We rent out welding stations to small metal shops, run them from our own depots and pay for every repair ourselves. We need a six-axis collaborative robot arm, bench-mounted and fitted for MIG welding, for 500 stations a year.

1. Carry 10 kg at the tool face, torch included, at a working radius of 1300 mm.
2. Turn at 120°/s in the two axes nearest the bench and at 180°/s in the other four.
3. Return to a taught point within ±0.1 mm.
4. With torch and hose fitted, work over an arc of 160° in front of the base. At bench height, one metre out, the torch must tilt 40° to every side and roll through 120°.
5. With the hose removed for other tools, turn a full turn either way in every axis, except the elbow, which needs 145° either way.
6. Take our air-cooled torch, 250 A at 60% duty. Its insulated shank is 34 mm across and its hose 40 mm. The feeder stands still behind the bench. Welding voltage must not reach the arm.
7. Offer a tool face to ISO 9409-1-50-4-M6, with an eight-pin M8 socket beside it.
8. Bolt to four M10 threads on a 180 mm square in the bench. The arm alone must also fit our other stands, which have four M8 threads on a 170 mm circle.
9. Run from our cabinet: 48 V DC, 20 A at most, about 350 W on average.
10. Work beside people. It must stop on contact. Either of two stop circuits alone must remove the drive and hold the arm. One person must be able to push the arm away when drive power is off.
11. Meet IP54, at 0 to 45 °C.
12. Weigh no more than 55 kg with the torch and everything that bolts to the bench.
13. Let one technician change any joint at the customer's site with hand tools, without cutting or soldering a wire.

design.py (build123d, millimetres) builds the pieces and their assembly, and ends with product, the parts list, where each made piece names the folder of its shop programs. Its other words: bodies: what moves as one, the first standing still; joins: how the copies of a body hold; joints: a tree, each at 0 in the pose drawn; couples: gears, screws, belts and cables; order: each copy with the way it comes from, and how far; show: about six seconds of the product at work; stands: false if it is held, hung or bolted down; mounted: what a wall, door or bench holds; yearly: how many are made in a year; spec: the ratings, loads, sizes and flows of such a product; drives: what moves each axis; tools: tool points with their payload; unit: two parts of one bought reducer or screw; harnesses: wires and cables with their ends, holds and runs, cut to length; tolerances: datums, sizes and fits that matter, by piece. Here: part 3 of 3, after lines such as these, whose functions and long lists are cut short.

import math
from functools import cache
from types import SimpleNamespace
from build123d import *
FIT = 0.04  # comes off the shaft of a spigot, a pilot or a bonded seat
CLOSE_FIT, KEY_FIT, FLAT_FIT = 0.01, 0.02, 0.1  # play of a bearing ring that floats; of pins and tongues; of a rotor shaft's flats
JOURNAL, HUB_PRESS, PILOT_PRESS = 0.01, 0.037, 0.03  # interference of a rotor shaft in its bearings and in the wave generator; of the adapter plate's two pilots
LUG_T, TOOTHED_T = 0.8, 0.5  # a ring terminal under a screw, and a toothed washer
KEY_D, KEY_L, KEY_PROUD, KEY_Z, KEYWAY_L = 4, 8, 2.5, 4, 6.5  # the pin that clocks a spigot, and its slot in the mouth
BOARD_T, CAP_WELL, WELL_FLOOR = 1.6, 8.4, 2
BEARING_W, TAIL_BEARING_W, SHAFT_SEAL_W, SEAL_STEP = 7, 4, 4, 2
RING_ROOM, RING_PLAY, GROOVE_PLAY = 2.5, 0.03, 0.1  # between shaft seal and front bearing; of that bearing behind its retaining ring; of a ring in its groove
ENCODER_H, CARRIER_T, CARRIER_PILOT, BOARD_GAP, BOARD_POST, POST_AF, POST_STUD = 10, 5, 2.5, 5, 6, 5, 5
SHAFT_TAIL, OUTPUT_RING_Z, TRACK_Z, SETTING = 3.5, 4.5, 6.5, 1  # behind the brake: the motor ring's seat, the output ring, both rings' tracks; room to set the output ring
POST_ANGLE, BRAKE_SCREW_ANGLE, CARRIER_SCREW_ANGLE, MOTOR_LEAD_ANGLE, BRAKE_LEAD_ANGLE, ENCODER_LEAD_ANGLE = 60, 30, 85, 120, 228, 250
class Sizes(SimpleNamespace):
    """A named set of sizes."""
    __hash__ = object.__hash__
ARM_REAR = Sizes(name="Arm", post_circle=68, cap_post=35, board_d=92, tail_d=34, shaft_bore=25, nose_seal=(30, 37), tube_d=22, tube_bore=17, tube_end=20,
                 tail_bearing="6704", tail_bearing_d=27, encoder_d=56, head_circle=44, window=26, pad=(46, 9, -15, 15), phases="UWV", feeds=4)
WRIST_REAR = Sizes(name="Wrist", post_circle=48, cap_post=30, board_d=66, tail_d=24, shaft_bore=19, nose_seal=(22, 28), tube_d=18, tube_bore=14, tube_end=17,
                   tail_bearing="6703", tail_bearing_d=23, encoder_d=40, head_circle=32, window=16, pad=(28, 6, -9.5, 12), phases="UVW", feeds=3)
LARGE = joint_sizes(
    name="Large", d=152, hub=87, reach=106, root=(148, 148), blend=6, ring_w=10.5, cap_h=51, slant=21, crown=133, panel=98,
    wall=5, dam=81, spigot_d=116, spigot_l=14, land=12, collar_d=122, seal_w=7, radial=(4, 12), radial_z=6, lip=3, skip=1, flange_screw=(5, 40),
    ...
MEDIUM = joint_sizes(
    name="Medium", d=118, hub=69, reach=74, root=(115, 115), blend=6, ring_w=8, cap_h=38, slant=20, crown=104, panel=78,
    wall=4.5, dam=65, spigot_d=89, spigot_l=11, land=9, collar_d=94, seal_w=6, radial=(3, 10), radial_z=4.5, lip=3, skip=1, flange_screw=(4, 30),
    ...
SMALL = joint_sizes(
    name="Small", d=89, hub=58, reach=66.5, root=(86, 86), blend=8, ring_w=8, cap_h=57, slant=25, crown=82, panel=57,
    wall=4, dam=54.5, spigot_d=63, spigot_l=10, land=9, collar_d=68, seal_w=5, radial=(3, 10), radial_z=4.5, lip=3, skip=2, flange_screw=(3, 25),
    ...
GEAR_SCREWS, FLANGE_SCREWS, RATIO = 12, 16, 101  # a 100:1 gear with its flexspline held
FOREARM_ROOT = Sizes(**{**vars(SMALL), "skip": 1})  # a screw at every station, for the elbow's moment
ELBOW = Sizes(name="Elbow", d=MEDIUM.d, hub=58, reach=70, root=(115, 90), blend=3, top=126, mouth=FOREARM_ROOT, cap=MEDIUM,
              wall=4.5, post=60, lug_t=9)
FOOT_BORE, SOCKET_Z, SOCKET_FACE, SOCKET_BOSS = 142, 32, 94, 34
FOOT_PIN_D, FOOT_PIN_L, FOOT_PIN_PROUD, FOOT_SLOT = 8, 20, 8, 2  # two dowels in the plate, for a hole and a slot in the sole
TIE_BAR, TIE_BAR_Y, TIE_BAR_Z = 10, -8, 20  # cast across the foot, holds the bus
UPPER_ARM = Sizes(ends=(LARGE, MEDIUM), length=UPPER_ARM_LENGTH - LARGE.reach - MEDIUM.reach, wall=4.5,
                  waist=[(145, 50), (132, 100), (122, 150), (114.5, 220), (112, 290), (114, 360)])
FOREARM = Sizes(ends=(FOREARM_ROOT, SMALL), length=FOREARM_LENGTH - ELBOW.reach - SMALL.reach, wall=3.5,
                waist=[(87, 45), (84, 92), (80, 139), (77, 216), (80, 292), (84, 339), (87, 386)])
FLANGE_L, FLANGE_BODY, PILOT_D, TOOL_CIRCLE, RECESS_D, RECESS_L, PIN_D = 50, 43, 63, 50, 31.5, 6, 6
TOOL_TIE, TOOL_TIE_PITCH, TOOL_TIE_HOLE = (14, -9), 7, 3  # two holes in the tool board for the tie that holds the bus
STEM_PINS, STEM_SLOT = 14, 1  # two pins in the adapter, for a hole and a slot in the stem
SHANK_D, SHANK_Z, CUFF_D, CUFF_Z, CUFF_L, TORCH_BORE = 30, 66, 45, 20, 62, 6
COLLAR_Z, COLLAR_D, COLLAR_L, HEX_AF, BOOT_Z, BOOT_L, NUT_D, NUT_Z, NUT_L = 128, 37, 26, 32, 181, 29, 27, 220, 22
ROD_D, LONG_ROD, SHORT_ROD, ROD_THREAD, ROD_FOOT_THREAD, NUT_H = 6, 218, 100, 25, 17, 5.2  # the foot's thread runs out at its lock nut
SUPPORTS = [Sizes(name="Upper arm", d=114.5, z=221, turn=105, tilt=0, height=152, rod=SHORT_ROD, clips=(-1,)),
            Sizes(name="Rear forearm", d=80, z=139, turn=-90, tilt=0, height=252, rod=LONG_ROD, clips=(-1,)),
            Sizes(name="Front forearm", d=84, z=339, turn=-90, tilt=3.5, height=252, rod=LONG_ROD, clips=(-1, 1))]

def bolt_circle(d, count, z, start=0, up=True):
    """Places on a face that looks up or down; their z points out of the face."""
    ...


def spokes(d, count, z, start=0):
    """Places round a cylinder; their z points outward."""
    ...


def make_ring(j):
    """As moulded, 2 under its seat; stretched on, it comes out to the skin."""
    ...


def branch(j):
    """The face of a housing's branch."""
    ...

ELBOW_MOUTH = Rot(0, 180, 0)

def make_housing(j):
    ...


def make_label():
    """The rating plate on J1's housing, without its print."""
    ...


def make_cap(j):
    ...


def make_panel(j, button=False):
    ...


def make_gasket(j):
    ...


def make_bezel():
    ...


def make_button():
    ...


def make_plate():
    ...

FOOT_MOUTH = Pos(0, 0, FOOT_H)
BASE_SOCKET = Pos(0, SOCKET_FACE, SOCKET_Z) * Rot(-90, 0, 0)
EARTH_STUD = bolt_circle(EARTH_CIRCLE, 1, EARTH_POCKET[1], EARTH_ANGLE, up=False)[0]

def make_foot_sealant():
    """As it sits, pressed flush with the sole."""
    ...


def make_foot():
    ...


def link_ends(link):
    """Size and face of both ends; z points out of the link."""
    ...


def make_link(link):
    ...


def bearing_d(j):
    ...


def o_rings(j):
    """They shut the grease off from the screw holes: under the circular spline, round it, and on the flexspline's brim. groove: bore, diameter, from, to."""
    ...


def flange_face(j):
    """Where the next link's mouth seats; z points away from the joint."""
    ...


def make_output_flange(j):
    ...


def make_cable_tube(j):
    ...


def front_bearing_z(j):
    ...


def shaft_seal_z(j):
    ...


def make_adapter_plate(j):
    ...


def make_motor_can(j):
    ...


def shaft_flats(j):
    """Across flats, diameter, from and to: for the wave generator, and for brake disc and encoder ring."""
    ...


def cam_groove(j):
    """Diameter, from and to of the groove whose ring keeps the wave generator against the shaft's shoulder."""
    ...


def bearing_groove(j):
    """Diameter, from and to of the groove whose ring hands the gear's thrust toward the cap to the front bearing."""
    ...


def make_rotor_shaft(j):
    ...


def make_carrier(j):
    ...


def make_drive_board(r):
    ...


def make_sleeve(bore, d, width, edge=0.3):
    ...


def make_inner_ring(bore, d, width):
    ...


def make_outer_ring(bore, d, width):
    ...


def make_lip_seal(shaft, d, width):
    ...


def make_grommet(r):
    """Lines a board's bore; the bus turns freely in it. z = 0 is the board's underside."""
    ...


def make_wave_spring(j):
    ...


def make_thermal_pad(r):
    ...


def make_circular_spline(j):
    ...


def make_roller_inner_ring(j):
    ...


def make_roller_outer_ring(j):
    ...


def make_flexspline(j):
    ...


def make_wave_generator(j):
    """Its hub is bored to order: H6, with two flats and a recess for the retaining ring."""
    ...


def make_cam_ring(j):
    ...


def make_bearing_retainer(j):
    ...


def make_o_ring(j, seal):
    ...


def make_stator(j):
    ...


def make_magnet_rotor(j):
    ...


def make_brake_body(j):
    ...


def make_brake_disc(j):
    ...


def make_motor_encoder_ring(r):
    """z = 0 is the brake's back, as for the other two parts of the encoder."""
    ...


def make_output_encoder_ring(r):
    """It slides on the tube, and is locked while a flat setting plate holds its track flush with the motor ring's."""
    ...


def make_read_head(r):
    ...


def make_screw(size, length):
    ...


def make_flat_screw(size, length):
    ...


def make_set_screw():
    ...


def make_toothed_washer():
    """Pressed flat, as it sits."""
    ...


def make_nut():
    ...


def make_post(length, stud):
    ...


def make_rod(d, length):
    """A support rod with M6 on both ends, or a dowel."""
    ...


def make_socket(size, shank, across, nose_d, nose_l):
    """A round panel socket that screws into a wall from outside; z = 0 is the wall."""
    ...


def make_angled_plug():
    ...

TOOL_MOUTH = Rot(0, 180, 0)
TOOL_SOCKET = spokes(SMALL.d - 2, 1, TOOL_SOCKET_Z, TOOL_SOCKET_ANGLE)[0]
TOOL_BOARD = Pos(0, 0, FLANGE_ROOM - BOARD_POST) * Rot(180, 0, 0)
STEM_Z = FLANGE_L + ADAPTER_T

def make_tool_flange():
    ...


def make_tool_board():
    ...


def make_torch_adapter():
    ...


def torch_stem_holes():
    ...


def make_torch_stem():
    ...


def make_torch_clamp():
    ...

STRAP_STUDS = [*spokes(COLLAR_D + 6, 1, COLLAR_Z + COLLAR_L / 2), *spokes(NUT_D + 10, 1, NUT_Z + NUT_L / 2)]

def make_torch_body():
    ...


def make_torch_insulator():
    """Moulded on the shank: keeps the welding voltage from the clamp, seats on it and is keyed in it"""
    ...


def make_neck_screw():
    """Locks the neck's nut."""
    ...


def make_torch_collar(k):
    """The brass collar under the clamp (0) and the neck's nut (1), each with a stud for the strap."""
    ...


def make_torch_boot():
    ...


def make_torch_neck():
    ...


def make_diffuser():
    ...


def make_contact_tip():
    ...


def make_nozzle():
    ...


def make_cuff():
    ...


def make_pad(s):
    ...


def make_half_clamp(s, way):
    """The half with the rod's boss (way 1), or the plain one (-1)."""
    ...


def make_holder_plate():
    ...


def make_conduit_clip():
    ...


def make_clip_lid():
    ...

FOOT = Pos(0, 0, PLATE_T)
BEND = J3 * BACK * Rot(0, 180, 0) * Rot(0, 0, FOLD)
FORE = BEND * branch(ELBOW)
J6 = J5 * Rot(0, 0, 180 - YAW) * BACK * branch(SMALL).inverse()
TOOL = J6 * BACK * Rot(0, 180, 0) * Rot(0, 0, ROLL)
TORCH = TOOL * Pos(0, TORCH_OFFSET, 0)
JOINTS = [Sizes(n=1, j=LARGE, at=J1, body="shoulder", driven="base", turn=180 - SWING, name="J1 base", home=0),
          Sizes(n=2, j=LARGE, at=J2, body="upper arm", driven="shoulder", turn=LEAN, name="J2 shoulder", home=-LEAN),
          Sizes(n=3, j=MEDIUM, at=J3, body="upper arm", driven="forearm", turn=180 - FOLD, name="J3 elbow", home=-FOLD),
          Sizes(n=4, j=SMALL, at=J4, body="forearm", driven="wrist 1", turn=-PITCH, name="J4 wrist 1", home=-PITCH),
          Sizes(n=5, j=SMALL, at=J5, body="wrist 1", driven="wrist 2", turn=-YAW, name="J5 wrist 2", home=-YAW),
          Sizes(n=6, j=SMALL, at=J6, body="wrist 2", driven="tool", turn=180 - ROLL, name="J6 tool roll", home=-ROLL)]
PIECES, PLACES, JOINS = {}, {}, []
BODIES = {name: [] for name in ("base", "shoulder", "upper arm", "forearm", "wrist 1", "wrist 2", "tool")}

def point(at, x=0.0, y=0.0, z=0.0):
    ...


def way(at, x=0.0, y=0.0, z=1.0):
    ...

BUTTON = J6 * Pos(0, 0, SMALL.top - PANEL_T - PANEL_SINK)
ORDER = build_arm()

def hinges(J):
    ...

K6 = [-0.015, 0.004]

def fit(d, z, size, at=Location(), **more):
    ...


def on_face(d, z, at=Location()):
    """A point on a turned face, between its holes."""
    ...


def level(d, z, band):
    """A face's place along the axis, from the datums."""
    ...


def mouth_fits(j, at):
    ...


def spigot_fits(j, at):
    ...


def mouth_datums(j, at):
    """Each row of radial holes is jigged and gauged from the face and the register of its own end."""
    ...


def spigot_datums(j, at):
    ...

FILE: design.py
def joint_fits(j):
    """Datums and banded features of a joint's pieces."""
    r, seat, journal, skirt_d, seals = j.rear, bearing_d(j), j.shaft_d + JOURNAL, j.skirt_d, o_rings(j)
    front, back, foot, head = front_bearing_z(j) + BEARING_W / 2, j.back_bearing_z + BEARING_W / 2, j.can_end - CARRIER_PILOT, j.brake_end + ENCODER_H
    (_, hub, _, nose), (_, tail, _, end) = shaft_flats(j)
    face, rim, brim, flange, lips = seals["spline face"], seals["spline rim"], seals["brim"], j.gear_d - 2, j.spline_z - SHAFT_SEAL_W / 2
    fits = {"housing": (mouth_datums(j, branch(j)), [
                fit(j.gear_d, j.gear_end, "H8"), fit(j.gear_d + SEAL_STEP, j.seal_w / 2, "H8", ra=1.6), *mouth_fits(j, branch(j)),
                level(j.d - 2, 0, 0.1), level(flange, j.shoulder, 0.1)]),  # rim and shoulder set the joint's running gap, with the can's flange
            "output flange": (spigot_datums(j, flange_face(j)), [
                *spigot_fits(j, flange_face(j)), fit(j.spline_d, j.spline_z + 0.8, "H7"), fit(j.collar_d, j.seal_w, "h9", ra=0.8), fit(r.nose_seal[1], lips, "H8", ra=1.6),
                fit(r.tube_end, j.web_z + 3, "H7"), fit(rim.groove[1], rim.z, "H9"), level(j.flex_d, j.spline_z, 0.03), level(face.bore + 1, face.groove[2], 0.03),
                level(r.tube_d + 2, j.tube_shoulder, 0.05)]),
            "adapter plate": ([on_face(flange, j.can_z), on_face(seat, front)], [
                fit(j.can_d + PILOT_PRESS, j.gear_end - 0.5, "js6", position=0.01), fit(j.stator_d + PILOT_PRESS, j.can_z + 1, "js6", position=0.01), fit(seat, front, K6),
                fit(j.shaft_d + 7, shaft_seal_z(j) + 2, "H8", ra=1.6), level(seat - 2, front_bearing_z(j), 0.02), level(flange, j.gear_end, 0.02), level(brim.bore + 1, brim.groove[3], 0.03)]),
            "motor can": ([on_face(flange, j.can_z), on_face(j.stator_d, j.stack_z)], [
                fit(j.stator_d, j.stack_z, "H6"), fit(seat + CLOSE_FIT, back, "JS6", position=0.01), fit(skirt_d - KEY_FIT, foot + 1, "h7"),
                level(seat - 3, j.spring_seat, 0.03), level(skirt_d + 3, foot, 0.03), level(seat - 3, j.can_end, 0.05), level(flange, j.shoulder, 0.05)]),
            "rotor shaft": ([on_face(j.shaft_d + 2, j.plate_end), on_face(journal, front)], [
                fit(journal, front, "h5", ra=0.4), fit(journal, back, "h5", ra=0.4), fit(hub + HUB_PRESS, nose - 3, "h5", position=0.01, ra=0.8), fit(r.nose_seal[0], lips, "h9", ra=0.4),
                fit(j.rotor_bore - FIT, j.stack_z + 5, "h7"), fit(tail - FIT, end - 5, "h7"), level(j.shaft_d + 2, j.back_bearing_z, 0.03), level(r.shaft_bore + 2, end, 0.03),
                level(j.shaft_d - 0.5, nose, 0.03), level(hub - 0.5, cam_groove(j)[1], 0.03), level(j.shaft_d - 0.5, bearing_groove(j)[1], RING_PLAY)]),
            "cable tube": ([on_face(r.tube_end + 0.5, j.tube_shoulder), on_face(r.tube_end - FIT, j.web_z + 3)], [
                fit(r.tube_end - FIT, j.web_z + 3, "h7"), fit(r.tube_end - CLOSE_FIT, head + 2, "h6"), level(r.tube_end + 0.3, j.brake_end + OUTPUT_RING_Z - SETTING, 0.1)]),
            "encoder carrier": ([on_face(skirt_d + 3, foot), on_face(skirt_d, foot + 1)], [
                fit(skirt_d, foot + 1, "H8"), fit(r.tail_bearing_d + FIT, head + 2, "H8"), fit(r.encoder_d + FIT, head - 0.4, "H8"),
                level(r.head_circle, head, 0.03), level(r.tail_bearing_d - 1, head + TAIL_BEARING_W, 0.05)])}
    return {f"{j.name} {name}": drawing for name, drawing in fits.items()}


def link_fits(link):
    return spigot_datums(*link_ends(link)[0]), [feature for end in link_ends(link) for feature in spigot_fits(*end)]


def stem_fits():
    """The round hole locates the stem, and the slot's width sets its angle."""
    hole = torch_stem_holes()[3]
    return [point(Location(), z=STEM_Z), on_face(hole.d, -2, hole.places[0])], [fit(hole.d, STEM_Z + 2, "H9", Pos(0, -(STEM_PINS + STEM_SLOT) / 2))]


FITS = {**joint_fits(LARGE), **joint_fits(MEDIUM), **joint_fits(SMALL), "Upper arm": link_fits(UPPER_ARM), "Forearm": link_fits(FOREARM), "Torch stem": stem_fits(),
        "Foot": (mouth_datums(LARGE, FOOT_MOUTH), mouth_fits(LARGE, FOOT_MOUTH)),
        "Elbow housing": (mouth_datums(MEDIUM, ELBOW_MOUTH), mouth_fits(MEDIUM, ELBOW_MOUTH) + mouth_fits(FOREARM_ROOT, branch(ELBOW))),
        "Tool flange": (mouth_datums(SMALL, TOOL_MOUTH), [*mouth_fits(SMALL, TOOL_MOUTH), fit(PILOT_D, FLANGE_L - 3, "h8"), fit(RECESS_D, FLANGE_L - 3, "H7")])}


# ================================================================ wiring
TOOL_BOARD_SOCKETS = {"J1": (-8, -13, 90), "J2": (-9, 17, 0)}  # x, y, turn
TOOL_PINS = "+48V GND CAN_H CAN_L PE".split()
SIGNAL_PINS = "STOP_B - GND CAN_L +48V_LOGIC CAN_H PE PE STOP_A RELEASE".split()  # odd and even row; ground or earth parts each stop line from the live pin


def power_pins(r):
    return ["+48V"] * r.feeds + ["GND"] * r.feeds


def board_sockets(r):
    """x, y and turn of the plugs. J1, J7: power and signals through the tube; J2, J8: through the branch; J3 to J6: motor, brake, encoder, button"""
    if r is ARM_REAR:
        return {"J1": (29, -12, 90), "J2": (29, 12, 90), "J3": (-14, 27, 0), "J4": (-29, -14, 0), "J5": (-15, -29, 0), "J7": (20, -9, 90), "J8": (20, 5, 90)}
    return {"J1": (22, -6, 90), "J2": (22, 9, 90), "J3": (-11, 21, 0), "J4": (-20, -9, 0), "J5": (-13, -20, 0), "J6": (-14, 0, 90), "J7": (13.5, -10, 90), "J8": (13.5, 3.5, 90)}


def polar(at, r, angle, z):
    return point(at * Rot(0, 0, angle), r, 0, z)


def lead(copy, at, pitch, by="lead"):
    """Wires that leave a unit along the z of `at`, side by side along its y."""
    return {"on": copy, "by": by, "at": point(at), "out": way(at), "row": way(at, 0, 1, 0), "pitch": pitch}


def socket(board, ref):
    return {"board": board, "ref": ref}


def harness(name, after, start, end, points, wires, length, **run):
    """One run from end a to end b; a wire is net, pin, pin, size and amps."""
    return {"name": name, "after": after, "ends": {"a": start, "b": end}, "runs": [{"via": ["a", length, *points, "b"], **run}],
            "wires": [[net, f"a.{first}", f"b.{second}", size, amps] for net, first, second, size, amps in wires]}


def round_the_board(J, ref, angle, gap, height):
    """From under the board, round its edge and over to a plug."""
    (x, y), r, z = board_sockets(J.j.rear)[ref][:2], J.j.rear.board_d / 2 + gap, J.j.board_z
    edge = r * math.cos(math.radians(angle)), r * math.sin(math.radians(angle))
    return [polar(J.at, r, angle, z - 2), polar(J.at, r, angle, z + height - 8), point(J.at, (x + edge[0]) / 2, (y + edge[1]) / 2, z + height)]


def joint_leads(J):
    j, r, at, after = J.j, J.j.rear, J.at, f"@J{J.n}"
    size, pitch, amps = MOTOR_WIRES[j]
    motor = lead(J.stator, at * Rot(0, 0, MOTOR_LEAD_ANGLE) * Pos(j.lead_r, 0, j.stack_end + j.winding), pitch)
    brake = lead(J.brake, at * Rot(0, 0, BRAKE_LEAD_ANGLE) * Pos(j.brake_d / 2 - 3, 0, j.brake_end), 1.2)
    encoder = lead(J.head, at * spokes(r.encoder_d + 12, 1, j.brake_end + ENCODER_H - 2.2, ENCODER_LEAD_ANGLE)[0], 0.9)
    signals = zip(("+3V3", "GND", "SCK", "MISO", "CS_MOTOR", "CS_OUTPUT"), ("red", "black", "yellow", "green", "white", "blue"))
    return [harness(f"J{J.n} motor leads", after, motor, {**socket(J.board, "J3"), "fitted_in_place": True},
                    [polar(at, j.lead_r + 1, MOTOR_LEAD_ANGLE, j.can_end + 4), polar(at, j.lead_r + 1, MOTOR_LEAD_ANGLE, j.brake_end + 2),
                     polar(at, r.board_d / 2 + pitch, MOTOR_LEAD_ANGLE + 5, j.carrier_top - 2), *round_the_board(J, "J3", 132, pitch + 1.5, r.cap_post)],
                    [(f"MOTOR_{phase}", k, r.phases.index(phase) + 1, f"{size} {colour}", amps) for k, (phase, colour) in enumerate(zip("UVW", ("red", "white", "black")), 1)], LEAD_LENGTHS[j][0]),
            harness(f"J{J.n} brake leads", after, brake, socket(J.board, "J4"), round_the_board(J, "J4", BRAKE_LEAD_ANGLE, 2.5, 18),
                    [("+48V_BRAKE", 1, 1, "AWG26 silicone red", 0.15), ("BRAKE", 2, 2, "AWG26 silicone blue", 0.15)], LEAD_LENGTHS[j][1]),
            harness(f"J{J.n} encoder leads", after, encoder, socket(J.board, "J5"), round_the_board(J, "J5", ENCODER_LEAD_ANGLE, 2.5, 16),
                    [(net, k, k, f"AWG30 silicone {colour}", 0.06) for k, (net, colour) in enumerate(signals, 1)], LEAD_LENGTHS[j][2])]


def bus_plugs(J, refs, label, lengths, toward):
    """The power plug and the signal plug of one side, each with its short way to the tie. Both pass the cable tube, one after the other."""
    r, plugs = J.j.rear, []
    for ref, pins, length, contact in zip(refs, (power_pins(r), SIGNAL_PINS), lengths, (POWER_CONTACT, {})):
        plugs.append(Sizes(end={**socket(J.board, ref), "keyed": f"{label} label", **contact}, pins=pins, length=length, near=toward))
    return plugs


def tube_side(J):
    """Tied to the third cap post, the bus winds round the axis under the cap and hangs free through the hollow shaft to the output flange."""
    j, r, at = J.j, J.j.rear, J.at
    start, wide, z = POST_ANGLE + 240, (r.post_circle - POST_AF - BUS_D) / 2, j.board_z + r.cap_post - 4
    coil = [polar(at, share * wide, start - turn, z - drop) for turn, share, drop in COIL]
    return Sizes(plugs=bus_plugs(J, ("J1", "J7"), "blue", BUS_TAILS[r][:2], []), far=[*coil, point(at, z=j.board_z + 3), point(at, z=j.can_end), point(at, z=j.web_z)],
                 hold={"tie": J.posts[2], "at": polar(at, wide, start, z), "along": way(at * Rot(0, 0, start), 0, -1, -0.7)})


def branch_side(J):
    """Tied to the first cap post, the bus goes round the board, past the motor and over the dam into the branch."""
    j, r, at, gap = J.j, J.j.rear, J.at, BUS_D / 2
    power, signal = bus_plugs(J, ("J2", "J8"), "white", BUS_TAILS[r][2:], [polar(at, r.post_circle / 2 + 2, 42, j.board_z + r.cap_post - 1)])
    if j is not LARGE:  # the power plug is too thick for the gap round the board: its crimped contacts go through, and are then latched into it
        power.end["fitted_in_place"] = True
    return Sizes(plugs=[power, signal],
                 hold={"tie": J.posts[0], "at": polar(at, (r.post_circle + POST_AF) / 2 + gap, POST_ANGLE - 3, j.board_z + 19), "along": way(at)},
                 far=[polar(at, r.board_d / 2 + gap, POST_ANGLE - 8, j.board_z), polar(at, j.can_d / 2 + gap + 1, 42, j.brake_end + 8),
                      polar(at, j.can_d / 2 + gap + 1, 30, j.can_end + 2), polar(at, j.can_d / 2 + 10, 10, j.dam + 7), point(at, j.reach - 4, 0, j.hub)])


def bus_link(name, after, first, second, length, points=(), **run):
    """A harness that is crimped and tested on the bench. Each net has as many wires as the smaller side has pins for it."""
    ends, holds, runs, pins = {}, {}, [], []
    for letter, side in (("a", first), ("b", second)):
        holds[f"hold {letter}"] = side.hold
        pins.append({})
        for k, plug in enumerate(side.plugs, 1):
            ends[f"{letter}{k}"] = plug.end
            runs.append([f"{letter}{k}", plug.length, *plug.near, f"hold {letter}"])
            for number, net in enumerate(plug.pins, 1):
                if net != "GND" or k == 1:  # ground goes through the signal plug only where there is no power plug
                    pins[-1].setdefault(net, []).append((f"{letter}{k}", str(number)))
    runs.append({"via": ["hold a", length, *first.far, *points, *second.far[::-1], "hold b"], **run})
    wires = [[net, ".".join(a), ".".join(b), f"{gauge} PTFE flex {colour}", amps] for net, gauge, colour, amps in (BUS_WIRES if len(ends) > 2 else TOOL_WIRES)
             for a, b in zip(pins[0][net.split(">")[0]], pins[1][net.split(">")[-1]])]
    pair = {"kind": "2x0.08 twisted PTFE torsion pair", "d": 1.4, "from": pins[0]["CAN_H"][0][0], "to": pins[1]["CAN_H"][0][0],  # two cores of 0.7, twisted, with no jacket
            "cores": [[net, pins[0][net][0][1], pins[1][net][0][1], colour, 0.05] for net, colour in (("CAN_H", "white"), ("CAN_L", "blue"))]}
    return {"name": f"Bus, {name}", "after": after, "ends": ends, "holds": holds, "runs": runs, "wires": wires, "cables": [pair]}


def bus():
    one, two, three, four, five, six = JOINTS
    inlet, pins = FOOT * BASE_SOCKET * Pos(0, 0, -10) * Rot(180, 0, 90), power_pins(ARM_REAR) + [net for net in SIGNAL_PINS if net not in ("-", "GND")]
    contacts = {str(k): point(inlet * p) for k, p in enumerate(bolt_circle(12, 12, 0, 180)[1:] + bolt_circle(6, 5, 0), 1)}
    base = Sizes(plugs=[Sizes(end={**lead("Base socket-1", inlet, 3), "pins": contacts}, pins=pins, length=120, near=[point(FOOT, -4, 54, SOCKET_Z), point(FOOT, -52, 20, TIE_BAR_Z + 3)])],
                 hold={"tie": "Foot-1", "at": point(FOOT, -38, 0.5, TIE_BAR_Z), "along": way(FOOT, 1, 0, 0), "after": "Base socket-1"}, far=[point(FOOT, -12, 0, 27), point(FOOT, z=60)])
    board, lying = TOOL * TOOL_BOARD, BOARD_T + 2
    tool = Sizes(plugs=[Sizes(end=socket("Tool board-1", "J1"), pins=TOOL_PINS, length=18, near=[])], far=[point(board, 25, 0, lying + 1), point(board, 17, 10, lying + 2), point(board, 5, 7, lying + 7)],
                 hold={"tie": "Tool board-1", "at": point(board, *TOOL_TIE, lying), "along": way(board, 1, 0, 0)})
    last = tube_side(six)
    last.plugs = last.plugs[1:]  # the tool needs no motor power
    elbow = [point(BEND, z=25), point(BEND, 12, 0, ELBOW.hub - 10), point(FORE), point(FORE, z=FOREARM.length)]
    return [bus_link("base to J1", "@J1", tube_side(one), base, 400),
            bus_link("J1 to J2", "@J2", tube_side(two), branch_side(one), 460),
            bus_link("J2 to J3", "@J3", branch_side(two), branch_side(three), 715, cover="braid"),
            bus_link("J3 to J4", "@J4", tube_side(three), branch_side(four), 935, elbow),
            bus_link("J4 to J5", "@J5", tube_side(four), branch_side(five), 330),
            bus_link("J5 to J6", "@J6", tube_side(five), branch_side(six), 330),
            bus_link("J6 to tool", "@J6", last, tool, 280)]


def earth_lead():
    stud = {"on": "Foot-1", "by": "ring M4", "at": point(FOOT * EARTH_STUD, z=TOOTHED_T), "out": way(FOOT * EARTH_STUD, -1, 0, 0), "row": way(FOOT * EARTH_STUD)}
    pin = lead("Base socket-1", FOOT * BASE_SOCKET * Pos(0, 6, -10) * Rot(180, 0, 90), 1)
    return harness("Earth lead", "Base socket-1", pin, stud, [point(FOOT, 6, 45, SOCKET_Z / 2)], [("PE", 1, 1, "1.5 mm2 green-yellow", 0)], 80)


def tool_wiring():
    nets = zip(("RS485_A", "RS485_B", "IN2", "IN1", "+24V", "OUT2", "OUT1", "GND"), ("white", "brown", "green", "yellow", "grey", "pink", "blue", "red"))
    plug, coupling = TOOL * TOOL_SOCKET * Pos(-18, 0, 13) * Rot(0, -90, 0), TOOL * Pos(-51, 54, 109) * Rot(0, -29, 0)
    sensor = lambda name, start, end, points, pins, length: {
        **harness(name, "Tool plug-1", start, end, points, [], length),
        "cables": [{"kind": "2x0.14 cable", "d": 3.5, "from": "a", "to": "b", "cores": [["+24V", pins[0], "1", "brown", 0.01], ["IN1", pins[1], "2", "blue", 0.01]]}]}
    studs = [{"on": copy, "by": "ring M5", "mm2": 16, "at": point(TORCH * stud), "out": way(TORCH, z=sign), "row": way(TORCH * stud)}
             for copy, stud, sign in zip(("Torch collar-1", "Torch neck nut-1"), STRAP_STUDS, (1, -1))]
    return [harness("Teach button lead", "Small cap gasket-3", lead("Teach button-1", BUTTON * Rot(180, 0, 0), 1), socket(JOINTS[5].board, "J6"), [point(J6, -2, -20, SMALL.top - 13), point(J6, -22, -18, SMALL.top - 15), point(J6, -16, 8, SMALL.top - 14)],
                    [("BUTTON", 1, 1, "AWG30 silicone white", 0.01), ("GND", 2, 2, "AWG30 silicone black", 0.01)], 110),
            harness("Tool socket leads", "Tool board-1", lead("Tool socket-1", TOOL * TOOL_SOCKET * Pos(0, 0, -8) * Rot(180, 0, 0), 0.95), socket("Tool board-1", "J2"), [],
                    [(net, k, k, f"AWG28 silicone {colour}", 0.5) for k, (net, colour) in enumerate(nets, 1)], 55),
            sensor("Tool cable", {**lead("Tool socket-1", plug, 1, "M8 8"), "drawn": "Tool plug-1"},
                   {"by": "M5 2", "at": point(coupling), "out": way(coupling, z=-1), "body": "tool", "mates": "Shock sensor lead.b"}, [point(TOOL, -27, 52, 62)], "54", 58),
            sensor("Shock sensor lead", lead("Torch body-1", TORCH * spokes(HEX_AF, 1, 159, 150)[0], 1),
                   {"by": "M5 2", "at": point(coupling), "out": way(coupling), "body": "tool", "mates": "Tool cable.b"}, [point(TOOL, -58, 70, 149), point(TOOL, -38, 82, 158)], "12", 85),
            harness("Torch current strap", "Tool plug-1", *studs, [point(TORCH, 26, 0, 186)], [("WELD", 1, 1, "16 mm2 silicone black", WELD_AMPS / 2)], 71)]


def welding_conduit():
    """The torch's hose pack carries current, gas and wire from the feeder, which stands behind the bench.

    It hangs from the upper arm in a slack loop and ends open at the feeder. Unlike the bus, it follows the axes only within WELDING_LIMITS.
    """
    eyes = {f"clip{k}": {"by": s.clip, "at": point(s.eye), "along": way(s.eye, 1, 0, 0)} for k, s in enumerate(SUPPORTS)}
    bow = [point(TORCH, *p) for p in ((0, 0, -15), (14, 28, -68), (48, 62, -96), (90, 58, -124), (113, 8, -164), (95, -54, -228), (39, -88, -310), (-23, -98, -367))]
    arch = [[-373, -22, 954], [-312, 15, 953], [-240, 65, 941], [-148, 130, 916], [-72, 175, 882], [-4, 215, 822], [44, 242, 742], [80, 250, 658]]
    loop = [[140, 262, 330], [165, 285, 130], [225, 350, 30], [350, 440, 50], [430, 480, 270]]  # below the shoulder
    via = ["torch", 720, *bow, "clip2", 185, "clip1", 830, *arch, "clip0", 1300, *loop, "feeder"]
    return {"name": "Welding conduit", "after": "@Front forearm rod", "holds": eyes, "runs": [{"via": via, "cover": "conduit 30"}],
            "ends": {"torch": lead("Torch body-1", TORCH * Pos(0, 0, SHANK_Z) * Rot(180, 0, 0), 9), "feeder": {"by": "open", "at": FEEDER, "out": [-0.3, -0.2, -1]}},
            "wires": [["WELD", "torch.1", "feeder.1", "50 mm2 silicone black", WELD_AMPS]],
            "cables": [{"kind": kind, "d": d, "from": "torch", "to": "feeder"} for kind, d in (("black PU hose 6x4", 6), ("black PTFE hose 4x2, wire liner", 4))]}


# The cabinet feeds the base socket, and the bus goes on from board to board through the hollow shafts:
#   +48V     20 A without end, for the motor bridges (plug J3): four wires a pole up to J3, three in the wrist, which takes 14.3 A at its rated torques and full speed.
#            Both sizes bear the cabinet's breaker of 20 A, so the arm has no fuse in this line. The braking resistors stay on the arm's side of the contactor.
#            The controller plans each move within these 960 W: J2 alone lifts the payload at reach at full speed (17.8 A), J2 and J3 together at two thirds of it.
#   +48V_LOGIC  1 A, fused with 2 A, stays on through a stop and is backed by the cabinet's battery. It feeds the tool board, and each drive's processor, transceiver
#            and encoders (J5), so that the cabinet sees the stopping distance and a slipping brake. It stores each axis's turn before it shuts down.
#   STOP_A   48 V, 1 A, fused with 2 A, through the first contact of the stop circuit: it feeds the brake coils (J4) and each board's 12 V converter.
#   STOP_B   48 V through the second contact: it enables that converter. The 12 V feed the drivers of bridge and brake switch.
#            So either line takes off the torque and closes the brakes without the processor, and a turning motor can feed neither.
#            The cabinet also opens both when a drive falls silent, loses its +48V, or reads back a brake switch that does not open.
#   RELEASE  48 V from the same battery, fused with 2 A, while the pendant's release key is held. It feeds only the brake coils and their switches: with no drive power,
#            one person opens the brake of the one axis chosen on the pendant, and pushes the arm away.
#   CAN      a twisted pair, ending in 120 ohms on the tool board.
#   PE       has a screw in the foot, and bonds each joint and the tool flange through a post of its board.
# A thermistor at each bridge limits its current. J6's board reads the teach button (J6).
# The tool board makes 24 V, 1 A for the tool socket, whose input 1 reads the torch's shock sensor. Welding current comes through the conduit.
WELD_AMPS = 194  # 250 A at 60% duty; the strap across the shock joint shares it with the torch's own conductor
# Net, size, colour and amps a wire
BUS_WIRES = [("+48V", "AWG18", "red", 5), ("GND", "AWG18", "black", 5), ("PE", "AWG22", "green-yellow", 0), ("+48V_LOGIC", "AWG24", "brown", 1),
             ("STOP_A", "AWG24", "orange", 1), ("STOP_B", "AWG24", "violet", 0.01), ("RELEASE", "AWG24", "grey", 0.2)]
TOOL_WIRES = [("+48V_LOGIC>+48V", "AWG24", "brown", 0.6), ("GND", "AWG24", "black", 0.6), ("PE", "AWG24", "green-yellow", 0)]
POWER_CONTACT = {"amps": 7}  # Micro-Fit on AWG18
BUS_D = 7  # across the loose bundle, which is laid in with PTFE grease
COIL = [(55, 1, 5), (110, 0.95, 3), (165, 0.85, 0), (220, 0.65, 3), (270, 0.3, 11)]  # degrees from the tie, share of its radius, drop
BUS_TAILS = {ARM_REAR: (28, 35, 44, 60), WRIST_REAR: (22, 27, 32, 42)}  # from the ties to the power and signal plugs of the tube, and of the branch
FEEDER = [470, 500, 550]
MOTOR_WIRES = {LARGE: ("2.5 mm2 PTFE flex", 2.9, 16.3), MEDIUM: ("2.5 mm2 PTFE flex", 2.9, 12), SMALL: ("AWG22 silicone", 1.7, 4.2)}  # size, pitch, amps without end
LEAD_LENGTHS = {LARGE: (120, 65, 55), MEDIUM: (120, 65, 55), SMALL: (100, 60, 50)}  # motor, brake, encoder
HARNESSES = [*[h for J in JOINTS for h in joint_leads(J)], *bus(), earth_lead(), *tool_wiring(), welding_conduit()]

SEAM = [(6.6, 1.2, -1.2, 0.8, 0, -2.7, 0.6), (13, 1.7, -1.5, 1.7, -0.1, -5.2, 0.6), (19.2, 1.3, -1, 2.5, -0.2, -7.5, 0.6),
        (16.5, -3.3, 3.7, -0.6, 0, 3.6, 0.5), (14, -7.8, 8.8, -3.3, -0.4, 14.6, 0.5)]
AIR_MOVES = [(25, 24, -6, -25, -12, 90, 0.9), (60, -12, 155, 20, 40, 20, 1.4), (0, 0, 0, 0, 0, 0, 1.4)]


def moves(rows, **how):
    return [{"move": {J.name: angle for J, angle in zip(JOINTS, row)}, "seconds": row[-1], **how} for row in rows]

if __name__ == "__main__":
    assembly = Compound(children=[
        *[place * make_housing(LARGE) for place in PLACES["Large housing"]],  # Large housing
        *[place * make_motor_can(LARGE) for place in PLACES["Large motor can"]],  # Large motor can
        *[place * make_adapter_plate(LARGE) for place in PLACES["Large adapter plate"]],  # Large adapter plate
        *[place * make_rotor_shaft(LARGE) for place in PLACES["Large rotor shaft"]],  # Large rotor shaft
        *[place * make_output_flange(LARGE) for place in PLACES["Large output flange"]],  # Large output flange
        *[place * make_cable_tube(LARGE) for place in PLACES["Large cable tube"]],  # Large cable tube
        *[place * make_carrier(LARGE) for place in PLACES["Large encoder carrier"]],  # Large encoder carrier
        *[place * make_thermal_pad(ARM_REAR) for place in PLACES["Arm thermal pad"]],  # Arm thermal pad
        *[place * make_wave_spring(LARGE) for place in PLACES["Large wave spring"]],  # Large wave spring
        *[place * make_drive_board(ARM_REAR) for place in PLACES["Arm drive board"]],  # Arm drive board
        *[place * make_stator(LARGE) for place in PLACES["Large motor stator"]],  # Large motor stator
        *[place * make_magnet_rotor(LARGE) for place in PLACES["Large motor rotor"]],  # Large motor rotor
        *[place * make_wave_generator(LARGE) for place in PLACES["Large wave generator"]],  # Large wave generator
        *[place * make_cam_ring(LARGE) for place in PLACES["Large retaining ring"]],  # Large retaining ring
        *[place * make_bearing_retainer(LARGE) for place in PLACES["Large front retaining ring"]],  # Large front retaining ring
        *[place * make_o_ring(LARGE, "spline face") for place in PLACES["Large spline face O-ring"]],  # Large spline face O-ring
        *[place * make_o_ring(LARGE, "spline rim") for place in PLACES["Large spline rim O-ring"]],  # Large spline rim O-ring
        *[place * make_o_ring(LARGE, "brim") for place in PLACES["Large brim O-ring"]],  # Large brim O-ring
        *[place * make_flexspline(LARGE) for place in PLACES["Large flexspline"]],  # Large flexspline
        *[place * make_roller_outer_ring(LARGE) for place in PLACES["Large crossed roller bearing outer ring"]],  # Large crossed roller bearing outer ring
        *[place * make_roller_inner_ring(LARGE) for place in PLACES["Large crossed roller bearing inner ring"]],  # Large crossed roller bearing inner ring
        *[place * make_circular_spline(LARGE) for place in PLACES["Large circular spline"]],  # Large circular spline
        *[place * make_brake_body(LARGE) for place in PLACES["Large brake body"]],  # Large brake body
        *[place * make_brake_disc(LARGE) for place in PLACES["Large brake disc"]],  # Large brake disc
        *[place * make_motor_encoder_ring(ARM_REAR) for place in PLACES["Arm motor encoder ring"]],  # Arm motor encoder ring
        *[place * make_output_encoder_ring(ARM_REAR) for place in PLACES["Arm output encoder ring"]],  # Arm output encoder ring
        *[place * make_read_head(ARM_REAR) for place in PLACES["Arm encoder read head"]],  # Arm encoder read head
        *[place * make_inner_ring(LARGE.shaft_d, bearing_d(LARGE), BEARING_W) for place in PLACES["Large rotor bearing inner ring"]],  # Large rotor bearing inner ring
        *[place * make_outer_ring(LARGE.shaft_d, bearing_d(LARGE), BEARING_W) for place in PLACES["Large rotor bearing outer ring"]],  # Large rotor bearing outer ring
        *[place * make_inner_ring(ARM_REAR.tube_end, ARM_REAR.tail_bearing_d, TAIL_BEARING_W) for place in PLACES["Arm tail bearing inner ring"]],  # Arm tail bearing inner ring
        *[place * make_outer_ring(ARM_REAR.tube_end, ARM_REAR.tail_bearing_d, TAIL_BEARING_W) for place in PLACES["Arm tail bearing outer ring"]],  # Arm tail bearing outer ring
        *[place * make_lip_seal(LARGE.shaft_d, LARGE.shaft_d + 7, SHAFT_SEAL_W) for place in PLACES["Large shaft seal"]],  # Large shaft seal
        *[place * make_lip_seal(LARGE.collar_d, LARGE.gear_d + SEAL_STEP, LARGE.seal_w) for place in PLACES["Large output seal"]],  # Large output seal
        *[place * make_lip_seal(*ARM_REAR.nose_seal, SHAFT_SEAL_W) for place in PLACES["Arm nose seal"]],  # Arm nose seal
        *[place * make_post(ARM_REAR.cap_post, POST_STUD) for place in PLACES["Arm cap post"]],  # Arm cap post
        *[place * make_screw(4, 35) for place in PLACES["Screw M4x35, thread lock"]],  # Screw M4x35, thread lock
        *[place * make_screw(5, 40) for place in PLACES["Screw M5x40, thread lock"]],  # Screw M5x40, thread lock
        *[place * make_screw(3, 16) for place in PLACES["Screw M3x16, thread lock"]],  # Screw M3x16, thread lock
        *[place * make_set_screw() for place in PLACES["Set screw M2x3, thread lock"]],  # Set screw M2x3, thread lock
        *[place * make_rod(KEY_D, KEY_L) for place in PLACES["Clocking pin"]],  # Clocking pin
        *[place * make_post(BOARD_POST, POST_STUD) for place in PLACES["Board post"]],  # Board post

        *[place * make_screw(2, 6) for place in PLACES["Screw M2x6, thread lock"]],  # Screw M2x6, thread lock
        *[place * make_screw(5, 50) for place in PLACES["Screw M5x50, thread lock"]],  # Screw M5x50, thread lock
        *[place * make_grommet(ARM_REAR) for place in PLACES["Arm bus grommet"]],  # Arm bus grommet
        *[place * make_gasket(LARGE) for place in PLACES["Large cap gasket"]],  # Large cap gasket
        *[place * make_cap(LARGE) for place in PLACES["Large cap, white"]],  # Large cap, white
        *[place * make_screw(3, 8) for place in PLACES["Cap screw M3x8"]],  # Cap screw M3x8
        *[place * make_panel(LARGE) for place in PLACES["Large cap panel, white"]],  # Large cap panel, white
        PLACES["Medium housing"][0] * make_housing(MEDIUM),  # Medium housing-1
        PLACES["Medium motor can"][0] * make_motor_can(MEDIUM),  # Medium motor can-1
        PLACES["Medium adapter plate"][0] * make_adapter_plate(MEDIUM),  # Medium adapter plate-1
        PLACES["Medium rotor shaft"][0] * make_rotor_shaft(MEDIUM),  # Medium rotor shaft-1
        PLACES["Medium output flange"][0] * make_output_flange(MEDIUM),  # Medium output flange-1
        PLACES["Medium cable tube"][0] * make_cable_tube(MEDIUM),  # Medium cable tube-1
        PLACES["Medium encoder carrier"][0] * make_carrier(MEDIUM),  # Medium encoder carrier-1
        PLACES["Medium wave spring"][0] * make_wave_spring(MEDIUM),  # Medium wave spring-1
        PLACES["Medium motor stator"][0] * make_stator(MEDIUM),  # Medium motor stator-1
        PLACES["Medium motor rotor"][0] * make_magnet_rotor(MEDIUM),  # Medium motor rotor-1
        PLACES["Medium wave generator"][0] * make_wave_generator(MEDIUM),  # Medium wave generator-1
        PLACES["Medium retaining ring"][0] * make_cam_ring(MEDIUM),  # Medium retaining ring-1
        PLACES["Medium front retaining ring"][0] * make_bearing_retainer(MEDIUM),  # Medium front retaining ring-1
        PLACES["Medium spline face O-ring"][0] * make_o_ring(MEDIUM, "spline face"),  # Medium spline face O-ring-1
        PLACES["Medium spline rim O-ring"][0] * make_o_ring(MEDIUM, "spline rim"),  # Medium spline rim O-ring-1
        PLACES["Medium brim O-ring"][0] * make_o_ring(MEDIUM, "brim"),  # Medium brim O-ring-1
        PLACES["Medium flexspline"][0] * make_flexspline(MEDIUM),  # Medium flexspline-1
        PLACES["Medium crossed roller bearing outer ring"][0] * make_roller_outer_ring(MEDIUM),  # Medium crossed roller bearing outer ring-1
        PLACES["Medium crossed roller bearing inner ring"][0] * make_roller_inner_ring(MEDIUM),  # Medium crossed roller bearing inner ring-1
        PLACES["Medium circular spline"][0] * make_circular_spline(MEDIUM),  # Medium circular spline-1
        PLACES["Medium brake body"][0] * make_brake_body(MEDIUM),  # Medium brake body-1
        PLACES["Medium brake disc"][0] * make_brake_disc(MEDIUM),  # Medium brake disc-1
        *[place * make_inner_ring(MEDIUM.shaft_d, bearing_d(MEDIUM), BEARING_W) for place in PLACES["Medium rotor bearing inner ring"]],  # Medium rotor bearing inner ring
        *[place * make_outer_ring(MEDIUM.shaft_d, bearing_d(MEDIUM), BEARING_W) for place in PLACES["Medium rotor bearing outer ring"]],  # Medium rotor bearing outer ring
        PLACES["Medium shaft seal"][0] * make_lip_seal(MEDIUM.shaft_d, MEDIUM.shaft_d + 7, SHAFT_SEAL_W),  # Medium shaft seal-1
        PLACES["Medium output seal"][0] * make_lip_seal(MEDIUM.collar_d, MEDIUM.gear_d + SEAL_STEP, MEDIUM.seal_w),  # Medium output seal-1
        *[place * make_screw(3, 30) for place in PLACES["Screw M3x30, thread lock"]],  # Screw M3x30, thread lock
        *[place * make_screw(4, 30) for place in PLACES["Screw M4x30, thread lock"]],  # Screw M4x30, thread lock
        *[place * make_screw(4, 40) for place in PLACES["Screw M4x40, thread lock"]],  # Screw M4x40, thread lock
        *[place * make_gasket(MEDIUM) for place in PLACES["Medium cap gasket"]],  # Medium cap gasket
        *[place * make_cap(MEDIUM) for place in PLACES["Medium cap, white"]],  # Medium cap, white
        *[place * make_panel(MEDIUM) for place in PLACES["Medium cap panel, white"]],  # Medium cap panel, white
        *[place * make_housing(SMALL) for place in PLACES["Small housing"]],  # Small housing
        *[place * make_motor_can(SMALL) for place in PLACES["Small motor can"]],  # Small motor can
        *[place * make_adapter_plate(SMALL) for place in PLACES["Small adapter plate"]],  # Small adapter plate
        *[place * make_rotor_shaft(SMALL) for place in PLACES["Small rotor shaft"]],  # Small rotor shaft
        *[place * make_output_flange(SMALL) for place in PLACES["Small output flange"]],  # Small output flange
        *[place * make_cable_tube(SMALL) for place in PLACES["Small cable tube"]],  # Small cable tube
        *[place * make_carrier(SMALL) for place in PLACES["Small encoder carrier"]],  # Small encoder carrier
        *[place * make_thermal_pad(WRIST_REAR) for place in PLACES["Wrist thermal pad"]],  # Wrist thermal pad
        *[place * make_wave_spring(SMALL) for place in PLACES["Small wave spring"]],  # Small wave spring
        *[place * make_lip_seal(*WRIST_REAR.nose_seal, SHAFT_SEAL_W) for place in PLACES["Wrist nose seal"]],  # Wrist nose seal
        *[place * make_screw(3, 25) for place in PLACES["Screw M3x25, thread lock"]],  # Screw M3x25, thread lock
        *[place * make_drive_board(WRIST_REAR) for place in PLACES["Wrist drive board"]],  # Wrist drive board
        *[place * make_stator(SMALL) for place in PLACES["Small motor stator"]],  # Small motor stator
        *[place * make_magnet_rotor(SMALL) for place in PLACES["Small motor rotor"]],  # Small motor rotor
        *[place * make_wave_generator(SMALL) for place in PLACES["Small wave generator"]],  # Small wave generator
        *[place * make_cam_ring(SMALL) for place in PLACES["Small retaining ring"]],  # Small retaining ring
        *[place * make_bearing_retainer(SMALL) for place in PLACES["Small front retaining ring"]],  # Small front retaining ring
        *[place * make_o_ring(SMALL, "spline face") for place in PLACES["Small spline face O-ring"]],  # Small spline face O-ring
        *[place * make_o_ring(SMALL, "spline rim") for place in PLACES["Small spline rim O-ring"]],  # Small spline rim O-ring
        *[place * make_o_ring(SMALL, "brim") for place in PLACES["Small brim O-ring"]],  # Small brim O-ring
        *[place * make_flexspline(SMALL) for place in PLACES["Small flexspline"]],  # Small flexspline
        *[place * make_roller_outer_ring(SMALL) for place in PLACES["Small crossed roller bearing outer ring"]],  # Small crossed roller bearing outer ring
        *[place * make_roller_inner_ring(SMALL) for place in PLACES["Small crossed roller bearing inner ring"]],  # Small crossed roller bearing inner ring
        *[place * make_circular_spline(SMALL) for place in PLACES["Small circular spline"]],  # Small circular spline
        *[place * make_brake_body(SMALL) for place in PLACES["Small brake body"]],  # Small brake body
        *[place * make_brake_disc(SMALL) for place in PLACES["Small brake disc"]],  # Small brake disc
        *[place * make_motor_encoder_ring(WRIST_REAR) for place in PLACES["Wrist motor encoder ring"]],  # Wrist motor encoder ring
        *[place * make_output_encoder_ring(WRIST_REAR) for place in PLACES["Wrist output encoder ring"]],  # Wrist output encoder ring
        *[place * make_read_head(WRIST_REAR) for place in PLACES["Wrist encoder read head"]],  # Wrist encoder read head
        *[place * make_inner_ring(SMALL.shaft_d, bearing_d(SMALL), BEARING_W) for place in PLACES["Small rotor bearing inner ring"]],  # Small rotor bearing inner ring
        *[place * make_outer_ring(SMALL.shaft_d, bearing_d(SMALL), BEARING_W) for place in PLACES["Small rotor bearing outer ring"]],  # Small rotor bearing outer ring
        *[place * make_inner_ring(WRIST_REAR.tube_end, WRIST_REAR.tail_bearing_d, TAIL_BEARING_W) for place in PLACES["Wrist tail bearing inner ring"]],  # Wrist tail bearing inner ring
        *[place * make_outer_ring(WRIST_REAR.tube_end, WRIST_REAR.tail_bearing_d, TAIL_BEARING_W) for place in PLACES["Wrist tail bearing outer ring"]],  # Wrist tail bearing outer ring
        *[place * make_lip_seal(SMALL.shaft_d, SMALL.shaft_d + 7, SHAFT_SEAL_W) for place in PLACES["Small shaft seal"]],  # Small shaft seal
        *[place * make_lip_seal(SMALL.collar_d, SMALL.gear_d + SEAL_STEP, SMALL.seal_w) for place in PLACES["Small output seal"]],  # Small output seal
        *[place * make_post(WRIST_REAR.cap_post, POST_STUD) for place in PLACES["Wrist cap post"]],  # Wrist cap post
        *[place * make_screw(2.5, 25) for place in PLACES["Screw M2.5x25, thread lock"]],  # Screw M2.5x25, thread lock
        *[place * make_screw(3, 35) for place in PLACES["Screw M3x35, thread lock"]],  # Screw M3x35, thread lock
        *[place * make_grommet(WRIST_REAR) for place in PLACES["Wrist bus grommet"]],  # Wrist bus grommet
        *[place * make_gasket(SMALL) for place in PLACES["Small cap gasket"]],  # Small cap gasket
        *[place * make_cap(SMALL) for place in PLACES["Small cap, grey"]],  # Small cap, grey
        *[place * make_panel(SMALL) for place in PLACES["Small cap panel, grey"]],  # Small cap panel, grey
        PLACES["Button panel, grey"][0] * make_panel(SMALL, button=True),  # Button panel, grey-1
        PLACES["Mounting plate"][0] * make_plate(),  # Mounting plate-1
        PLACES["Foot"][0] * make_foot(),  # Foot-1
        PLACES["Base socket"][0] * make_socket(20, 10, 26, 23, 20),  # Base socket-1
        PLACES["Upper arm"][0] * make_link(UPPER_ARM),  # Upper arm-1
        PLACES["Elbow housing"][0] * make_housing(ELBOW),  # Elbow housing-1
        PLACES["Forearm"][0] * make_link(FOREARM),  # Forearm-1
        PLACES["Tool flange"][0] * make_tool_flange(),  # Tool flange-1
        PLACES["Tool socket"][0] * make_socket(10, 8, 12, 8, 6),  # Tool socket-1
        PLACES["Tool board"][0] * make_tool_board(),  # Tool board-1
        *[place * make_screw(3, 5) for place in PLACES["Screw M3x5, thread lock"]],  # Screw M3x5, thread lock
        PLACES["Earth screw"][0] * make_screw(4, 8),  # Earth screw-1
        PLACES["Earth washer"][0] * make_toothed_washer(),  # Earth washer-1
        PLACES["Foot sealant"][0] * make_foot_sealant(),  # Foot sealant-1
        PLACES["Rating plate"][0] * make_label(),  # Rating plate-1
        *[place * make_rod(FOOT_PIN_D, FOOT_PIN_L) for place in PLACES["Foot dowel"]],  # Foot dowel
        *[place * make_screw(8, 25) for place in PLACES["Screw M8x25, thread lock"]],  # Screw M8x25, thread lock
        *[place * make_flat_screw(4, 12) for place in PLACES["Radial screw M4x12, thread lock"]],  # Radial screw M4x12, thread lock
        *[place * make_ring(LARGE) for place in PLACES["Large rubber band"]],  # Large rubber band
        *[place * make_flat_screw(3, 10) for place in PLACES["Radial screw M3x10, thread lock"]],  # Radial screw M3x10, thread lock
        *[place * make_ring(MEDIUM) for place in PLACES["Medium rubber band"]],  # Medium rubber band
        *[place * make_post(ELBOW.post, POST_STUD) for place in PLACES["Elbow cap post"]],  # Elbow cap post
        *[place * make_ring(SMALL) for place in PLACES["Small rubber band"]],  # Small rubber band
        PLACES["Teach button"][0] * make_button(),  # Teach button-1
        PLACES["Button bezel"][0] * make_bezel(),  # Button bezel-1
        PLACES["Torch adapter"][0] * make_torch_adapter(),  # Torch adapter-1
        PLACES["Torch stem"][0] * make_torch_stem(),  # Torch stem-1
        PLACES["Torch clamp"][0] * make_torch_clamp(),  # Torch clamp-1
        *[place * make_rod(PIN_D, 16) for place in PLACES["Dowel"]],  # Dowel
        PLACES["Torch body"][0] * make_torch_body(),  # Torch body-1
        PLACES["Torch insulator"][0] * make_torch_insulator(),  # Torch insulator-1
        PLACES["Torch neck screw"][0] * make_neck_screw(),  # Torch neck screw-1
        PLACES["Torch collar"][0] * make_torch_collar(0),  # Torch collar-1
        PLACES["Torch ring"][0] * make_sleeve(SHANK_D, 38, 4, 1),  # Torch ring-1
        PLACES["Torch boot"][0] * make_torch_boot(),  # Torch boot-1
        PLACES["Torch neck nut"][0] * make_torch_collar(1),  # Torch neck nut-1
        PLACES["Torch neck"][0] * make_torch_neck(),  # Torch neck-1
        PLACES["Gas diffuser"][0] * make_diffuser(),  # Gas diffuser-1
        PLACES["Contact tip"][0] * make_contact_tip(),  # Contact tip-1
        PLACES["Gas nozzle"][0] * make_nozzle(),  # Gas nozzle-1
        PLACES["Conduit cuff"][0] * make_cuff(),  # Conduit cuff-1
        PLACES["Tool plug"][0] * make_angled_plug(),  # Tool plug-1
        *[place * make_screw(5, 20) for place in PLACES["Screw M5x20, thread lock"]],  # Screw M5x20, thread lock
        *[place * make_screw(6, 16) for place in PLACES["Screw M6x16, thread lock"]],  # Screw M6x16, thread lock
        PLACES["Screw M6x45, thread lock"][0] * make_screw(6, 45),  # Screw M6x45, thread lock-1
        *[place * make_screw(5, 6) for place in PLACES["Screw M5x6, thread lock"]],  # Screw M5x6, thread lock
        PLACES["Upper arm pad band"][0] * make_pad(SUPPORTS[0]),  # Upper arm pad band-1
        PLACES["Upper arm clamp, boss half"][0] * make_half_clamp(SUPPORTS[0], 1),  # Upper arm clamp, boss half-1
        PLACES["Upper arm clamp, plain half"][0] * make_half_clamp(SUPPORTS[0], -1),  # Upper arm clamp, plain half-1
        PLACES["Short rod"][0] * make_rod(ROD_D, SHORT_ROD),  # Short rod-1
        *[place * make_nut() for place in PLACES["Nut M6"]],  # Nut M6
        *[place * make_holder_plate() for place in PLACES["Holder plate"]],  # Holder plate
        *[place * make_conduit_clip() for place in PLACES["Conduit clip"]],  # Conduit clip
        *[place * make_clip_lid() for place in PLACES["Clip lid"]],  # Clip lid
        *[place * make_screw(6, 30) for place in PLACES["Screw M6x30, thread lock"]],  # Screw M6x30, thread lock
        PLACES["Rear forearm pad band"][0] * make_pad(SUPPORTS[1]),  # Rear forearm pad band-1
        PLACES["Rear forearm clamp, boss half"][0] * make_half_clamp(SUPPORTS[1], 1),  # Rear forearm clamp, boss half-1
        PLACES["Rear forearm clamp, plain half"][0] * make_half_clamp(SUPPORTS[1], -1),  # Rear forearm clamp, plain half-1
        *[place * make_rod(ROD_D, LONG_ROD) for place in PLACES["Long rod"]],  # Long rod
        PLACES["Front forearm pad band"][0] * make_pad(SUPPORTS[2]),  # Front forearm pad band-1
        PLACES["Front forearm clamp, boss half"][0] * make_half_clamp(SUPPORTS[2], 1),  # Front forearm clamp, boss half-1
        PLACES["Front forearm clamp, plain half"][0] * make_half_clamp(SUPPORTS[2], -1),  # Front forearm clamp, plain half-1
    ])

product = {
    "name": "Collaborative welding robot arm, six axes, 10 kg",
    "yearly": 500,
    "pieces": PIECES,
    "bodies": BODIES,
    "joins": JOINS,
    "joints": [hinge for J in JOINTS for hinge in hinges(J)],
    "couples": [{"follows": f"J{J.n} motor", "drive": J.name, "ratio": -RATIO if J.n < 3 else RATIO, "between": [J.wave, J.geared], "unit": True} for J in JOINTS],
    # rated and peak: the gears' limits for mean and for repeated torque; at about 70% efficiency the motors give the first without end
    "drives": [{"joint": J.name, "by": [J.stator, J.rotor], "rated": J.j.rated, "peak": J.j.peak, "speed": J.j.speed, "brake": True} for J in JOINTS],
    "tools": [{"on": "Tool flange-1", "at": point(TOOL, z=FLANGE_L), "payload_kg": 10}],  # the torch and its mount count toward it
    "tolerances": {name: {"general": "ISO 2768-mK", "datums": datums, "features": features} for name, (datums, features) in FITS.items()},
    "harnesses": HARNESSES,
    "order": ORDER,
    "show": moves(SEAM, steady=True) + moves(AIR_MOVES),
    "stands": False,
    "mounted": ["Mounting plate-1"],
    "spec": {"grams": 49500, "volts": 48, "watts": 350, "ip": 54, "celsius": [0, 45], "mates": [["Tool flange-1", "PCD 50"], ["Foot-1", "PCD 170"]]},
}
